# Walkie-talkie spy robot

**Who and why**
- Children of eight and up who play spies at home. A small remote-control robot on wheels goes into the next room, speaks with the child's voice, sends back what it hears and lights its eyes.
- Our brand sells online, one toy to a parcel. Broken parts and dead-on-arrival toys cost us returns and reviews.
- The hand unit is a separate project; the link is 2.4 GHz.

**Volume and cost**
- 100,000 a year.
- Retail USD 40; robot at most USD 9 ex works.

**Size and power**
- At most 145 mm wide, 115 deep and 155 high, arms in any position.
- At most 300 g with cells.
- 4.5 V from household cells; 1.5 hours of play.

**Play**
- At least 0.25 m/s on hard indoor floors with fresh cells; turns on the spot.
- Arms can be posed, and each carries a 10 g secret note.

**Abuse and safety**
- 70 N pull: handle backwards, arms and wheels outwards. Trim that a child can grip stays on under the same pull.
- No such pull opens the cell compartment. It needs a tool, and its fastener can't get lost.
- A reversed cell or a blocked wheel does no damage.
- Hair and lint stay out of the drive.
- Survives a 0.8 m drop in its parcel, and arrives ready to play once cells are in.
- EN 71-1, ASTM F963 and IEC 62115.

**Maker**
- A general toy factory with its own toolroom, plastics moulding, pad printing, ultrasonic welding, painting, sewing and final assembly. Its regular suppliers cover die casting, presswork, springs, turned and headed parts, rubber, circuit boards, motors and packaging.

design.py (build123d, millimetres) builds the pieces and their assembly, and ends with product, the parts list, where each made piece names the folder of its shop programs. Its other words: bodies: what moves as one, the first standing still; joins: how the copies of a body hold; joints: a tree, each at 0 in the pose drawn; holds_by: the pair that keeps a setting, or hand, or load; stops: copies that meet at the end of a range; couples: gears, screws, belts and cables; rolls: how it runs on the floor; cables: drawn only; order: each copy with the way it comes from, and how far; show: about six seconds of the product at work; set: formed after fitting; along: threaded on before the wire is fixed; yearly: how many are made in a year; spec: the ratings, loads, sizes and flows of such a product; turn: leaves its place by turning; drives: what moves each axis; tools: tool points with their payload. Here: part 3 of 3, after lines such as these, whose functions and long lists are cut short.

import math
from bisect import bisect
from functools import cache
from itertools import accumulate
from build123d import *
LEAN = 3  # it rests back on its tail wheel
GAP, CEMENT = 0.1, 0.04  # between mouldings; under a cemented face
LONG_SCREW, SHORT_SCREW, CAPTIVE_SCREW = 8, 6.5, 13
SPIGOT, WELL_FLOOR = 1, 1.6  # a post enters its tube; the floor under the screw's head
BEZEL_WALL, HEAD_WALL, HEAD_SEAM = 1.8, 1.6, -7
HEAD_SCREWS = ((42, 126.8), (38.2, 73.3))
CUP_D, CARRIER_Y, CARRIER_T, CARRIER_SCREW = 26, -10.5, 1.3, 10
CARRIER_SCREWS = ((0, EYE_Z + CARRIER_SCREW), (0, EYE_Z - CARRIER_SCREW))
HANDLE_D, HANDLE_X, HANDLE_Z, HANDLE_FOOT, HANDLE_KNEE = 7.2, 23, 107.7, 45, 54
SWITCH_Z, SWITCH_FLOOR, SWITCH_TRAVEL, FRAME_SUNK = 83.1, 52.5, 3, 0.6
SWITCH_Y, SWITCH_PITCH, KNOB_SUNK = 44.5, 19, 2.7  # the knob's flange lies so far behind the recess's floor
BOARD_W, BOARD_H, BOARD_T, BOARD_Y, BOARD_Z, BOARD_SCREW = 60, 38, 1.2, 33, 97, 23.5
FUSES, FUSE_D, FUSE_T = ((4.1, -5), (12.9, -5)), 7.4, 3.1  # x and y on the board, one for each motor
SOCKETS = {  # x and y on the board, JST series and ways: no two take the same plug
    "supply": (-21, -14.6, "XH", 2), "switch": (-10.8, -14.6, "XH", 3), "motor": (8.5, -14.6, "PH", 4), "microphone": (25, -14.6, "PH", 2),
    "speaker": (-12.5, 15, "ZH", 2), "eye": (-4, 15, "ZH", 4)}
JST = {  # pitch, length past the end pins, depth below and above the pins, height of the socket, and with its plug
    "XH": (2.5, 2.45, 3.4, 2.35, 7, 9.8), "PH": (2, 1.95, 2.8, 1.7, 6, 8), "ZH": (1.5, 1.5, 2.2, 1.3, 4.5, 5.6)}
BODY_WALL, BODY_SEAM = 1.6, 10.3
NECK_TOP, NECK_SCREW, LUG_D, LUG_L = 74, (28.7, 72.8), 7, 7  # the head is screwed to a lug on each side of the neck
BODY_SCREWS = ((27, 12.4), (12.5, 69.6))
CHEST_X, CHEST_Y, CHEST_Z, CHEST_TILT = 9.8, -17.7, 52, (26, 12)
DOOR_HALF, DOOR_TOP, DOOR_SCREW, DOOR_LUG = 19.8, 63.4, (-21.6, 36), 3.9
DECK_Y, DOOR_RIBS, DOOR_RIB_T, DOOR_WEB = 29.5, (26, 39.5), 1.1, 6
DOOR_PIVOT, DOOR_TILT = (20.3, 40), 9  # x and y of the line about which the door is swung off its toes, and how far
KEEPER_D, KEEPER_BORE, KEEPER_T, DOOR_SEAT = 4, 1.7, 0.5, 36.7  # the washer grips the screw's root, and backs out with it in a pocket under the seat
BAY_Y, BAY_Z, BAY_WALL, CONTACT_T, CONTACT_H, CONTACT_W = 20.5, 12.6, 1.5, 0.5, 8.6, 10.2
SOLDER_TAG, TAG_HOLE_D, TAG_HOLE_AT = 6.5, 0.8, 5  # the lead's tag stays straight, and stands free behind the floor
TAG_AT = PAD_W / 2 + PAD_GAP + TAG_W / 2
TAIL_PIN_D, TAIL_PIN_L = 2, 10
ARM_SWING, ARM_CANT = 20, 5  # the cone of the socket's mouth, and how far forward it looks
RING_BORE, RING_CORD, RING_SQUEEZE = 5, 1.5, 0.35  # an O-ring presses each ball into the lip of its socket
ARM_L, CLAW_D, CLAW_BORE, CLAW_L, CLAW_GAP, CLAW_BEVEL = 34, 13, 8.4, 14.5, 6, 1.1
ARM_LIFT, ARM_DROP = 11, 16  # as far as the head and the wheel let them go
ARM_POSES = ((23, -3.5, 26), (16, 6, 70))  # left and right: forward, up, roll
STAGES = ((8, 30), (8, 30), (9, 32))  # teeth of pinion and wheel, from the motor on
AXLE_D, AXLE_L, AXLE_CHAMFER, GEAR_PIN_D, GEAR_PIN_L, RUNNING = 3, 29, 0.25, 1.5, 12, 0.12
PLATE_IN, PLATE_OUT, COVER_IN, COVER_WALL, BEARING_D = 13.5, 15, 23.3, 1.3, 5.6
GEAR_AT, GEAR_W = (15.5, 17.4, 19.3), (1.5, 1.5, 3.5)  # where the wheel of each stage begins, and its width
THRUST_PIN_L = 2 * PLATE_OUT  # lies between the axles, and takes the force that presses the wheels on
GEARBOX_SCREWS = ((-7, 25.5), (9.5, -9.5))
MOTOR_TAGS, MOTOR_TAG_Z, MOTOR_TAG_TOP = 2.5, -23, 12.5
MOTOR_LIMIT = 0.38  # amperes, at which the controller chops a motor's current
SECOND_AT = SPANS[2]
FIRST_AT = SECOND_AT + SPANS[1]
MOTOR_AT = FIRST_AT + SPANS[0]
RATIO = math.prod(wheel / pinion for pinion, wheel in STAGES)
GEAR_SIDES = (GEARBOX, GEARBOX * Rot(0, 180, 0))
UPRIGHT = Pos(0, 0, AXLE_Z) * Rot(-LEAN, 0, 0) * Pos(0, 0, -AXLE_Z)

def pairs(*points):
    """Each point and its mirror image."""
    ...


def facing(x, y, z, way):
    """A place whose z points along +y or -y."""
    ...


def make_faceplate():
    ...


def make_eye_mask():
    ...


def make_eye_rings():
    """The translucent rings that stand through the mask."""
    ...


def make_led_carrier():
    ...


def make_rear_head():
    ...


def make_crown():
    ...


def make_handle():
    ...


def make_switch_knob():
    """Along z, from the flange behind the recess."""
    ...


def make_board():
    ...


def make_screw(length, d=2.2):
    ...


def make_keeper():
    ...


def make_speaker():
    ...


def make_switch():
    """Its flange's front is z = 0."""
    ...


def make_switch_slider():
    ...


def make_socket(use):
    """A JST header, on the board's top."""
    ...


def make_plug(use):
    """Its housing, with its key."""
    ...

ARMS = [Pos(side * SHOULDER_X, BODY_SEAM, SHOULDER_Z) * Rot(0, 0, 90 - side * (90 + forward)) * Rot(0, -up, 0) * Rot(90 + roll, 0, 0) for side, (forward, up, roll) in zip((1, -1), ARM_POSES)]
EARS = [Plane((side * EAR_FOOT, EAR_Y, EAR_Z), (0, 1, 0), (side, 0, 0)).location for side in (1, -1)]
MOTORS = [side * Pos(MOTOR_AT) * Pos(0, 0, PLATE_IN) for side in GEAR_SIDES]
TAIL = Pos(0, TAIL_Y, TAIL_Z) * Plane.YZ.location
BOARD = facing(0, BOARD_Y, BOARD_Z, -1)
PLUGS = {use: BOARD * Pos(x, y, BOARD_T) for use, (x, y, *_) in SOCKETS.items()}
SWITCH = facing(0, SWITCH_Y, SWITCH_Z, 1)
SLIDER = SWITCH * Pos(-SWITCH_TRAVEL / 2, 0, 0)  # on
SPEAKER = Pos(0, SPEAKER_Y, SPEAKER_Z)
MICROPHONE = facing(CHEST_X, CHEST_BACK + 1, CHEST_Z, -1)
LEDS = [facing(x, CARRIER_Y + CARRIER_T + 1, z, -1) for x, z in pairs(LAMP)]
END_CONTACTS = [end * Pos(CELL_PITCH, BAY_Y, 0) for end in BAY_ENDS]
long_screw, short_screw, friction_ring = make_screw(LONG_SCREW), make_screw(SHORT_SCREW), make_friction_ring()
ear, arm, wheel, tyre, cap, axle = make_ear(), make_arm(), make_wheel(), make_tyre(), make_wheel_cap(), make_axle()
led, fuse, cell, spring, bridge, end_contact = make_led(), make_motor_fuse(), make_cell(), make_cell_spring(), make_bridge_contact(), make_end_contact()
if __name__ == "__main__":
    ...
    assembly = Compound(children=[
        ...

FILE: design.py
        UPRIGHT * make_faceplate(),  # Faceplate-1
        UPRIGHT * make_eye_mask(),  # Eye mask-1
        UPRIGHT * make_eye_rings(),  # Eye rings-1
        UPRIGHT * make_led_carrier(),  # LED carrier-1
        *[UPRIGHT * place * led for place in LEDS],  # Eye LED
        UPRIGHT * make_rear_head(),  # Rear head-1
        *[UPRIGHT * place * ear for place in EARS],  # Ear
        UPRIGHT * make_crown(),  # Crown-1
        UPRIGHT * SPEAKER * make_speaker(),  # Speaker-1
        UPRIGHT * make_handle(),  # Handle-1
        UPRIGHT * SWITCH * make_switch(),  # Switch-1
        UPRIGHT * SLIDER * make_switch_slider(),  # Switch slider-1
        UPRIGHT * SLIDER * Pos(0, 0, SWITCH_FLOOR - SWITCH_Y - KNOB_SUNK) * make_switch_knob(),  # Switch knob-1
        UPRIGHT * BOARD * make_board(),  # Main board-1
        *[UPRIGHT * BOARD * Pos(x, y, BOARD_T) * fuse for x, y in FUSES],  # Motor fuse
        UPRIGHT * PLUGS["supply"] * make_socket("supply"),  # Supply socket-1
        UPRIGHT * PLUGS["supply"] * make_plug("supply"),  # Supply plug-1
        UPRIGHT * PLUGS["switch"] * make_socket("switch"),  # Switch socket-1
        UPRIGHT * PLUGS["switch"] * make_plug("switch"),  # Switch plug-1
        UPRIGHT * PLUGS["motor"] * make_socket("motor"),  # Motor socket-1
        UPRIGHT * PLUGS["motor"] * make_plug("motor"),  # Motor plug-1
        UPRIGHT * PLUGS["microphone"] * make_socket("microphone"),  # Socket-1
        UPRIGHT * PLUGS["microphone"] * make_plug("microphone"),  # Plug-1
        UPRIGHT * PLUGS["speaker"] * make_socket("speaker"),  # Speaker socket-1
        UPRIGHT * PLUGS["speaker"] * make_plug("speaker"),  # Speaker plug-1
        UPRIGHT * PLUGS["eye"] * make_socket("eye"),  # Eye socket-1
        UPRIGHT * PLUGS["eye"] * make_plug("eye"),  # Eye plug-1
        *[UPRIGHT * facing(x, HEAD_SEAM + SPIGOT + WELL_FLOOR, z, 1) * long_screw for x, z in pairs(*HEAD_SCREWS)],  # Head screw
        *[UPRIGHT * facing(x, BODY_SEAM + SPIGOT + WELL_FLOOR, z, 1) * long_screw for x, z in pairs(*BODY_SCREWS)],  # Body screw
        *[UPRIGHT * facing(x, BODY_SEAM - SPIGOT - WELL_FLOOR, z, -1) * long_screw for x, z in pairs(NECK_SCREW)],  # Neck screw
        *[UPRIGHT * side * Pos(x, y, PLATE_OUT + COVER_WALL) * long_screw for side in GEAR_SIDES for x, y in GEARBOX_SCREWS],  # Gearbox screw
        *[UPRIGHT * facing(x, HANDLE_FOOT - WELL_FLOOR, z, -1) * long_screw for x, z in pairs((HANDLE_X, HANDLE_Z))],  # Handle screw
        *[UPRIGHT * BOARD * Pos(x, y, BOARD_T) * long_screw for x, y in pairs((BOARD_SCREW, 0))],  # Board screw
        *[UPRIGHT * facing(x, CARRIER_Y + CARRIER_T, z, 1) * long_screw for x, z in CARRIER_SCREWS],  # Carrier screw
        *[UPRIGHT * facing(x, SWITCH_Y - 0.5, z, -1) * short_screw for x, z in pairs((SWITCH_PITCH / 2, SWITCH_Z))],  # Switch screw
        UPRIGHT * facing(DOOR_SCREW[0], DOOR_SEAT, DOOR_SCREW[1], 1) * make_screw(CAPTIVE_SCREW),  # Door screw-1
        UPRIGHT * facing(DOOR_SCREW[0], DECK_Y + GAP / 2, DOOR_SCREW[1], 1) * make_keeper(),  # Screw keeper-1
    ])


def spot(x, y, z):
    """A point of the upright robot, as it stands."""
    return [round(v, 3) for v in (UPRIGHT * Pos(x, y, z)).position]


def heading(x, y, z):
    return [round(v, 5) for v in (Rot(-LEAN, 0, 0) * Pos(Vector(x, y, z).normalized())).position]


def on(place, x=0, y=0, z=0):
    return tuple((place * Pos(x, y, z)).position)


def copies(name, count):
    return [f"{name}-{k + 1}" for k in range(count)]


def put(names, source=None, travel=30):
    return {"put": [names] if isinstance(names, str) else names, **({"from": source, "travel": travel} if source else {})}


def group(name, *steps):
    return {"group": name, "steps": list(steps)}


def moulded(folder, finish, material="ABS"):
    return {"folder": folder, "material": material, "finish": finish}


def shoulder_range(side, forward, up):
    """How far a posed arm can still go in the cone of its socket."""
    forward -= ARM_CANT
    rise, swing = (math.floor(math.sqrt(ARM_SWING ** 2 - angle ** 2)) for angle in (forward, up))
    return {"tilt": [-min(rise, ARM_DROP) - up, min(rise, ARM_LIFT) - up], "lean": [-swing - side * forward, swing - side * forward], "turn": [-180, 180]}


def lead(colour, d, points, socket, pin):
    """One wire from a terminal through its way points into a plug."""
    *_, series, ways = SOCKETS[socket]
    pitch, *_, top = JST[series]
    route = [Vector(p) for p in (*points, *[on(PLUGS[socket], (pin - (ways + 1) / 2) * pitch, 0, top + rise) for rise in (2, 0)])]
    heads = [route[1] - route[0], *[(b - a).normalized() + (c - b).normalized() for a, b, c in zip(route, route[1:], route[2:-1])], route[-1] - route[-2], route[-1] - route[-2]]
    return {"d": d, "finish": f"{colour} plastic", "through": [["frame", spot(*p), heading(*h)] for p, h in zip(route, heads)]}


LEFT, RIGHT, BACK, FRONT, UP, DOWN = heading(1, 0, 0), heading(-1, 0, 0), heading(0, 1, 0), heading(0, -1, 0), heading(0, 0, 1), heading(0, 0, -1)
SIDES = (("left", 1, LEFT), ("right", 2, RIGHT))
SATIN, GLOSS, GREEN = "#242225 plastic", "#151416 plastic", "#62c81e plastic"
MOTOR = "brushed DC motor, size 130 with knurled shaft, 4.5 V 1 A stalled, 8000 rpm, 3 mN m stalled"
SLIDE_SWITCH = "slide switch SPDT 3 A, 19 mm flange, 8 mm lever"
POWER_WIRE, SIGNAL_WIRE = 1, 0.7  # 26 and 30 AWG
EYE_LOOP = ((25, 5, 96), (26, 6, 87), (26, 10.5, 83), (25, 14, 89), (20, 13, 101))  # slack, so that the face can be held aside while its leads are plugged in
TAG_HOLE = (TAG_AT, -TAG_HOLE_AT, CONTACT_T / 2)
CONNECTORS = (  # socket and plug: name, type and grams of each; then their amperes
    (("Supply socket", "B2B-XH-A", 0.3), ("Supply plug", "XHP-2", 0.2), 3), (("Switch socket", "B3B-XH-A", 0.4), ("Switch plug", "XHP-3", 0.27), 3),
    (("Motor socket", "B4B-PH-K", 0.27), ("Motor plug", "PHR-4", 0.22), 2), (("Socket", "B2B-PH-K", 0.15), ("Plug", "PHR-2", 0.12), 2),
    (("Speaker socket", "B2B-ZR", 0.07), ("Speaker plug", "ZHR-2", 0.05), 1), (("Eye socket", "B4B-ZR", 0.12), ("Eye plug", "ZHR-4", 0.09), 1))
SOCKET_COPIES, PLUG_COPIES = ([f"{pair[k][0]}-1" for pair in CONNECTORS] for k in (0, 1))

product = {
    "name": "Remote-control spy toy robot",
    "yearly": 100000,
    "pieces": {
        "Front body": moulded("front_body", SATIN),
        "Rear body": moulded("rear_body", SATIN),
        "Back door": moulded("back_door", GLOSS),
        "Tail fairing": moulded("tail_fairing", GLOSS),
        "Tail wheel": moulded("tail_wheel", GLOSS, "acetal (POM)"),
        "Belly lens": moulded("belly_lens", "#7ed321 clear plastic"),  # the clear grade (MABS)
        "Lens backing": moulded("lens_backing", "#cfe08a plastic"),
        "Chest disc": moulded("chest_disc", GREEN),
        "Microphone boot": moulded("microphone_boot", "black rubber", "TPE"),
        "Arm": moulded("arm", SATIN, "PA6"),
        "Bridge contact": {"folder": "bridge_contact", "material": "steel DC01", "finish": "nickel", "set": True},
        "End contact": {"folder": "end_contact", "material": "steel DC01", "finish": "nickel", "set": True},
        "Cell spring": {"folder": "cell_spring", "material": "spring steel", "finish": "nickel"},
        "Gear plate": moulded("gear_plate", "#d9d6cc plastic"),
        "Gear cover": moulded("gear_cover", SATIN),
        "Motor pinion": moulded("motor_pinion", "white plastic", "acetal (POM)"),
        "First gear": moulded("first_gear", "#e8e2c8 plastic", "PA6"),
        "Second gear": moulded("second_gear", "white plastic", "acetal (POM)"),
        "Output gear": moulded("output_gear", "#e8e2c8 plastic", "PA6"),
        "Axle": {"folder": "axle", "material": "cold-heading steel C10C", "finish": "nickel"},
        "Wheel": moulded("wheel", SATIN),
        "Tyre": moulded("tyre", "black rubber", "TPE"),
        "Wheel cap": moulded("wheel_cap", GLOSS),
        "Bezel": moulded("bezel", SATIN),
        "Left strip": moulded("left_strip", GREEN),
        "Right strip": moulded("right_strip", GREEN),
        "Faceplate": moulded("faceplate", "#2c4a3e clear plastic", "PC"),
        "Eye mask": moulded("eye_mask", "#14241e plastic"),
        "Eye rings": moulded("eye_rings", "#c3d23c plastic"),
        "LED carrier": moulded("led_carrier", "white plastic"),
        "Rear head": moulded("rear_head", SATIN),
        "Ear": moulded("ear", GLOSS),
        "Crown": moulded("crown", GLOSS),
        "Handle": moulded("handle", GLOSS),
        "Switch knob": moulded("switch_knob", GLOSS),
        "Main board": {"folder": "main_board", "material": "FR4", "finish": "green"},
        "Tail pin": {"bought": f"ISO2338 {TAIL_PIN_D}x{TAIL_PIN_L}"},
        "Gear pin": {"bought": f"ISO2338 {GEAR_PIN_D}x{GEAR_PIN_L}"},
        "Thrust pin": {"bought": f"ISO2338 {GEAR_PIN_D}x{THRUST_PIN_L}"},
        "Friction ring": {"bought": f"ORING {RING_BORE}x{RING_CORD}"},
        "Cell": {"bought": "CELL AAA", "grams": 11.5},
        "Eye LED": {"bought": "LED 3", "finish": "#ff5a14 clear plastic"},
        "Motor": {"bought": MOTOR, "material": "steel DC01", "finish": "zinc steel", "grams": 11},
        "Motor rotor": {"bought": MOTOR, "material": "steel C45", "finish": "steel", "grams": 6},
        "Motor capacitor": {"bought": "ceramic disc capacitor 100 nF 50 V", "finish": "#d9822b plastic", "grams": 0.2},
        "Motor fuse": {"bought": "resettable fuse, radial, holds 0.3 A, trips at 0.6 A, at most 2.1 ohm", "finish": "#d9b02b plastic", "grams": 0.3},
        "Speaker": {"bought": "loudspeaker 27 mm, 8 ohm 0.5 W", "material": "steel DC01", "finish": "zinc steel", "grams": 6},
        "Microphone": {"bought": "electret microphone 6 x 2.7 mm, up to 10 V, 0.5 mA", "material": "aluminium 3003-H14", "finish": "black paint", "grams": 0.2},  # the black is its felt face
        "Switch": {"bought": SLIDE_SWITCH, "material": "steel DC01", "finish": "zinc steel", "grams": 1.5},
        "Switch slider": {"bought": SLIDE_SWITCH, "material": "PA6", "finish": "black plastic", "grams": 0.2},
        "Screw keeper": {"bought": f"nylon retaining washer for 2.2 mm screws, {KEEPER_D} x {KEEPER_BORE} x {KEEPER_T}", "material": "PA6", "finish": "white plastic", "grams": 0.01},
        **{name: {"bought": f"connector {part} JST {kind}, {amps} A", "material": "PA6", "finish": "white plastic", "grams": grams}
           for *pair, amps in CONNECTORS for part, (name, kind, grams) in zip(("socket", "plug"), pair)},
        **{f"{name} screw": {"bought": f"TAPPING 2.2x{length}"} for length, names in (
            (LONG_SCREW, ("Head", "Body", "Neck", "Gearbox", "Handle", "Board", "Carrier")), (SHORT_SCREW, ("Switch",)), (CAPTIVE_SCREW, ("Door",))) for name in names},
    },
    "bodies": {
        "frame": ["Front body-1"],
        "tail wheel": ["Tail wheel-1"],
        "switch": ["Switch slider-1", "Switch knob-1"],
        **{f"{side} {body}": [f"{name}-{n}" for name in names] for side, n, _ in SIDES for body, names in (
            ("wheel", ("Wheel", "Tyre", "Wheel cap", "Axle", "Output gear")), ("second gear", ("Second gear",)), ("first gear", ("First gear",)),
            ("rotor", ("Motor rotor", "Motor pinion")), ("arm", ("Arm",)))},
    },
    "joins": [
        *[[a, b, "glue"] for a, b in (  # solvent cement
            ("Belly lens-1", "Front body-1"), ("Chest disc-1", "Front body-1"), ("Tail fairing-1", "Back door-1"), ("Left strip-1", "Bezel-1"), ("Right strip-1", "Bezel-1"),
            ("Faceplate-1", "Bezel-1"), ("Eye mask-1", "Faceplate-1"), ("Ear-1", "Rear head-1"), ("Ear-2", "Rear head-1"), ("Crown-1", "Rear head-1"), ("Wheel cap-1", "Wheel-1"), ("Wheel cap-2", "Wheel-2"))],
        *[[f"{a}-{n}", f"{b}-{n}", "press"] for n in (1, 2) for a, b in (("Motor pinion", "Motor rotor"), ("Output gear", "Axle"), ("Wheel", "Axle"), ("Tyre", "Wheel"))],
        *[[f"Gear pin-{k + 1}", f"Gear plate-{k // 2 + 1}", "press"] for k in range(4)],  # a light fit that only locates them: they are shut in at both ends
        *[[name, "Rear body-1", "stake"] for name in (*copies("Bridge contact", 2), *copies("End contact", 2))],  # their tags are bent over
        ["Speaker-1", "Crown-1", "glue"], *[[name, "LED carrier-1", "glue"] for name in copies("Eye LED", 2)],  # hot melt
        ["Microphone boot-1", "Chest disc-1", "press"], ["Microphone-1", "Microphone boot-1", "press"], ["Switch knob-1", "Switch slider-1", "press"],
        ["Screw keeper-1", "Door screw-1", "press"],
        *[[plug, socket, "press"] for plug, socket in zip(PLUG_COPIES, SOCKET_COPIES)],
        *[[name, "Main board-1", "solder"] for name in (*SOCKET_COPIES, *copies("Motor fuse", 2))],
        *[[f"Motor capacitor-{n}", f"Motor-{n}", "solder"] for n in (1, 2)],
        *[[f"Cell spring-{k + 1}", plate, "solder"] for k, plate in enumerate(("End contact-1", "Bridge contact-2", "Bridge contact-1"))],
    ],
    "joints": [
        *[{"name": f"{side} {body}", "type": "hinge", "on": "frame", "moves": f"{side} {body}", "at": spot(*on(GEAR_SIDES[n - 1], at.X, at.Y, z)), "axis": LEFT}
          for side, n, _ in SIDES for body, at, z in (("wheel", Vector(), COVER_IN + 5), ("second gear", SECOND_AT, GEAR_AT[1] + 2), ("first gear", FIRST_AT, GEAR_AT[0] + 2), ("rotor", MOTOR_AT, PLATE_IN))],
        {"name": "tail wheel", "type": "hinge", "on": "frame", "moves": "tail wheel", "at": spot(*on(TAIL)), "axis": LEFT},
        *[{"name": f"{side} shoulder", "type": "ball", "on": "frame", "moves": f"{side} arm", "at": spot(*on(ARMS[n - 1])), "axis": heading(*(Vector(on(ARMS[n - 1], 1)) - on(ARMS[n - 1]))),
           "range": shoulder_range(3 - 2 * n, *ARM_POSES[n - 1][:2]), "holds_by": [f"Friction ring-{n}", f"Arm-{n}"]} for side, n, _ in SIDES],
        {"name": "power switch", "type": "slide", "on": "frame", "moves": "switch", "at": spot(*on(SLIDER)), "axis": LEFT, "range": [0, SWITCH_TRAVEL], "holds_by": ["Switch slider-1", "Switch-1"]},
    ],
    "stops": [{"joint": "power switch", "at": end, "between": ["Switch slider-1", "Switch-1"]} for end in (0, SWITCH_TRAVEL)],
    "couples": [{"follows": f"{side} {fast}", "drive": f"{side} {slow}", "ratio": -STAGES[stage][1] / STAGES[stage][0], "between": [f"{pinion}-{n}", f"{wheel}-{n}"]}
                for side, n, _ in SIDES for stage, fast, slow, pinion, wheel in (
                    (2, "second gear", "wheel", "Second gear", "Output gear"), (1, "first gear", "second gear", "First gear", "Second gear"), (0, "rotor", "first gear", "Motor pinion", "First gear"))],
    # 0.7 mN m running at the motor, and 3 mN m an ampere up to the controller's limit, through three stages of 90 % each; the speed is that without load
    "drives": [{"joint": f"{side} wheel", "by": [f"Motor-{n}", f"Motor rotor-{n}"], "rated": round(0.0007 * RATIO * 0.9 ** 3, 3), "peak": round(0.003 * MOTOR_LIMIT * RATIO * 0.9 ** 3, 3), "speed": round(8000 * 6 / RATIO), "brake": False}
               for side, n, _ in SIDES],
    "tools": [{"on": f"Arm-{n}", "at": spot(*on(ARMS[n - 1], ARM_L)), "payload_kg": 0.01} for n in (1, 2)],
    "rolls": {"along": [0, -1, 0], "wheels": [["left wheel", "Tyre-1"], ["right wheel", "Tyre-2"], ["tail wheel", "Tail wheel-1"]]},
    # Rails: 4.5 V from three AAA cells, 1.1 A at most, through the board's resettable fuse, a MOSFET against reversed cells and the slide switch, which cuts everything.
    # A 5.1 V zener clamps this rail when the toy is pushed along and its motors generate.
    # 3.3 V, 60 mA, from the board's regulator, behind a diode and a reservoir of its own, for the controller, the 2.4 GHz radio and the microphone.
    # Each motor hangs by two 26 AWG leads and a resettable fuse of its own on a bridge of four 4 A MOSFETs whose gates are interlocked; the controller reads its shunt and limits the current to 0.38 A (0.7 W in a stalled motor).
    # There is no brake or encoder; the controller ramps each start and reversal over 0.3 s, so that the robot doesn't pitch, and with no drive the bridges are open.
    # The speaker hangs on the amplifier, the microphone on the preamplifier and each eye on a resistor of its own, by two 30 AWG leads each.
    "cables": [
        lead("red", POWER_WIRE, [on(END_CONTACTS[1], *TAG_HOLE), (-12.5, 15, 63.3), (-8.5, 13.5, 64.5), (-5.5, 11, 71), (-9, 10.5, 78), (-19.5, 13.5, 82)], "supply", 1),
        lead("black", POWER_WIRE, [on(END_CONTACTS[0], *TAG_HOLE), (15.5, 16.3, 16.5), (20.5, 18.5, 23), (21, 20, 42), (15, 15.5, 51), (2, 14, 58), (-4, 13, 69), (-8, 12.5, 77.5), (-17, 15, 81)], "supply", 2),
        *[lead("red", POWER_WIRE, [on(SWITCH, x, 0, -8), (x, 35.4, 78), (x - 2, 30, 75), (x - 5, 20, 75), (to, 15.5, 77), (to, 15.8, 81.6)], "switch", pin) for pin, x, to in ((1, -4, -13.3), (3, 0, -8.3))],
        *[lead(colour, POWER_WIRE, [on(MOTORS[0], tag * MOTOR_TAGS, MOTOR_TAG_TOP - 0.4, MOTOR_TAG_Z), on(MOTORS[0], tag * 1.5 - 3.3, 15.2, MOTOR_TAG_Z + tag), on(MOTORS[0], -6.4, 21, MOTOR_TAG_Z + 1 + tag),
                                    (-2 + tag, 8.5, 59), (4 + tag, 9, 72), (10.5 + tag, 15, 81)], "motor", pin) for pin, tag, colour in ((3, -1, "yellow"), (4, 1, "orange"))],
        *[lead(colour, POWER_WIRE, [on(MOTORS[1], tag * MOTOR_TAGS, MOTOR_TAG_TOP - 0.4, MOTOR_TAG_Z), on(MOTORS[1], tag * 1.5 - 3.3, 15.2, MOTOR_TAG_Z + tag), on(MOTORS[1], -6.4, 21, MOTOR_TAG_Z + 1 + tag),
                                    (3.5 - tag, 5, 59), (-tag, 6.5, 72), (6.5 - tag, 14, 81)], "motor", pin) for pin, tag, colour in ((1, 1, "blue"), (2, -1, "green"))],
        *[lead(colour, SIGNAL_WIRE, [on(MICROPHONE, x, 0, -1.7), (CHEST_X + x, -5.5, 57), (6 + x, -1, 65), (8.5 + x, 1, 75), (22 + x, 12, 82.5)], "microphone", pin) for pin, x, colour in ((1, -1, "white"), (2, 1, "grey"))],
        *[lead(colour, SIGNAL_WIRE, [on(SPEAKER, x, 10.2, -4), (x - 1, 20, 121), (x / 2 - 9, 15.5, 115.5)], "speaker", pin) for pin, x, colour in ((1, -2.5, "white"), (2, 2.5, "grey"))],
        *[lead(colour, SIGNAL_WIRE, [on(led, side * x, 0, -4), on(led, side * x, 0, -8.5), *[(side * (u + x), y, z) for u, y, z in EYE_LOOP], (SOCKETS["eye"][0] + side * (3.5 - x), 17, 110 + x)], "eye", pin)
          for led, side, pins in zip(LEDS, (1, -1), ((4, 3), (1, 2))) for pin, x, colour in zip(pins, (-1.25, 1.25), ("red", "black"))],
    ],
    "order": [
        *[group(f"{side} motor", put([f"Motor-{n}", f"Motor rotor-{n}"]), put(f"Motor pinion-{n}", out, 10), put(f"Motor capacitor-{n}", UP, 10)) for side, n, out in SIDES],
        *[group(f"{side} axle", put(f"Axle-{n}"), put(f"Output gear-{n}", out, 30)) for side, n, out in SIDES],
        *[group(f"{side} plate", put(f"Gear plate-{n}"), put([f"Gear pin-{2 * n - 1}", f"Gear pin-{2 * n}"], out, 12)) for side, n, out in SIDES],
        group("gearbox", put("@left plate"), put("@left motor", RIGHT, 45), put("@right motor", RIGHT), put("@right plate", RIGHT, 45), put("Thrust pin-1", LEFT, 35),
              *[put(name, out) for side, n, out in SIDES for name in (f"First gear-{n}", f"Second gear-{n}", f"@{side} axle", f"Gear cover-{n}", [f"Gearbox screw-{2 * n - 1}", f"Gearbox screw-{2 * n}"])]),
        group("microphone", put("Microphone boot-1"), put("Microphone-1", BACK, 8)),
        group("chest disc", put("Chest disc-1"), put("@microphone", BACK, 8)),
        group("minus contact", put("End contact-1"), put("Cell spring-1", UP, 5)),
        group("upper bridge", put("Bridge contact-2"), put("Cell spring-2", DOWN, 5)),
        group("lower bridge", put("Bridge contact-1"), put("Cell spring-3", UP, 5)),
        group("rear body", put("Rear body-1"), *[put(name, BACK) for name in ("@minus contact", "@upper bridge", "@lower bridge", "End contact-2")]),
        group("tail wheel", put("Tail wheel-1"), put("Tail pin-1", LEFT, 12)),
        group("door", put("Tail fairing-1"), put("@tail wheel", FRONT), put("Back door-1", FRONT), put("Door screw-1", BACK, 25), put("Screw keeper-1", FRONT, 8)),
        group("eyes", put("Eye mask-1"), put("Eye rings-1", BACK, 20), put("LED carrier-1", BACK, 20), put(copies("Carrier screw", 2), BACK, 12), put(copies("Eye LED", 2), BACK, 10)),
        group("face", put("Bezel-1"), put("Left strip-1", LEFT, 10), put("Right strip-1", RIGHT, 10), put("Faceplate-1", BACK, 40), put("@eyes", BACK, 40)),
        group("switch", put(["Switch-1", "Switch slider-1"]), put("Switch knob-1", BACK, 8)),
        group("board", put("Main board-1"), put(SOCKET_COPIES, FRONT, 8), put(copies("Motor fuse", 2), FRONT, 8)),
        group("crown", put("Crown-1"), put("Speaker-1", DOWN, 12)),
        group("rear head", put("Rear head-1"), put("Handle-1", BACK, 20), put(copies("Handle screw", 2), FRONT, 65), put("@switch", FRONT, 70), put(copies("Switch screw", 2), FRONT, 65),
              put("@board", FRONT, 45), put(copies("Board screw", 2), FRONT, 50), put("@crown", UP, 20), put(copies("Ear", 2), FRONT, 40)),
        *[group(f"{side} wheel", put(f"Wheel-{n}"), put(f"Tyre-{n}", out, 12)) for side, n, out in SIDES],
        put("Front body-1"), put("Lens backing-1", FRONT, 15), put("Belly lens-1", FRONT, 15), put("@chest disc", BACK, 35), put("@gearbox", BACK, 35), put(copies("Friction ring", 2), BACK), put(copies("Arm", 2), BACK), put("@rear body", BACK),
        put(copies("Body screw", 4), BACK, 40), put("@rear head", BACK, 50), put(copies("Neck screw", 2), FRONT, 30), put(PLUG_COPIES, FRONT, 35), put("@face", FRONT, 45), put(copies("Head screw", 4), BACK, 60),
        put("@left wheel", LEFT, 15), put("@right wheel", RIGHT, 15),  # both are pressed on by their hubs in one stroke, against the thrust pin
        put("Wheel cap-1", LEFT, 8), put("Wheel cap-2", RIGHT, 8),
        put(copies("Cell", 3), BACK),  # the cells go in spring end first
        {**put("@door", BACK, 25), "turn": {"at": spot(*DOOR_PIVOT, 0), "axis": DOWN, "angle": DOOR_TILT}},  # toes first; its captive screw is driven last
    ],
    "show": [
        {"light": True, "seconds": 0.5},
        {"move": {"roll": 200}, "seconds": 1.6},
        {"move": {"left shoulder.lean": -20, "right shoulder.lean": 16, "left shoulder.turn": 180, "right shoulder.turn": -180}, "seconds": 1.2},
        {"move": {"roll": -80}, "seconds": 1.6},
        {"move": {"left shoulder.lean": 0, "right shoulder.lean": 0, "left shoulder.turn": 0, "right shoulder.turn": 0, "roll": 0}, "seconds": 1.4},
    ],
    "spec": {"grams": 235, "size": [None, None, 140], "volts": 4.5, "run_hours": 1.5,
             "loads": [{"on": name, "newtons": 70, "way": pull} for name, pull in (("Handle-1", BACK), ("Arm-1", LEFT), ("Wheel-1", LEFT))]},
}
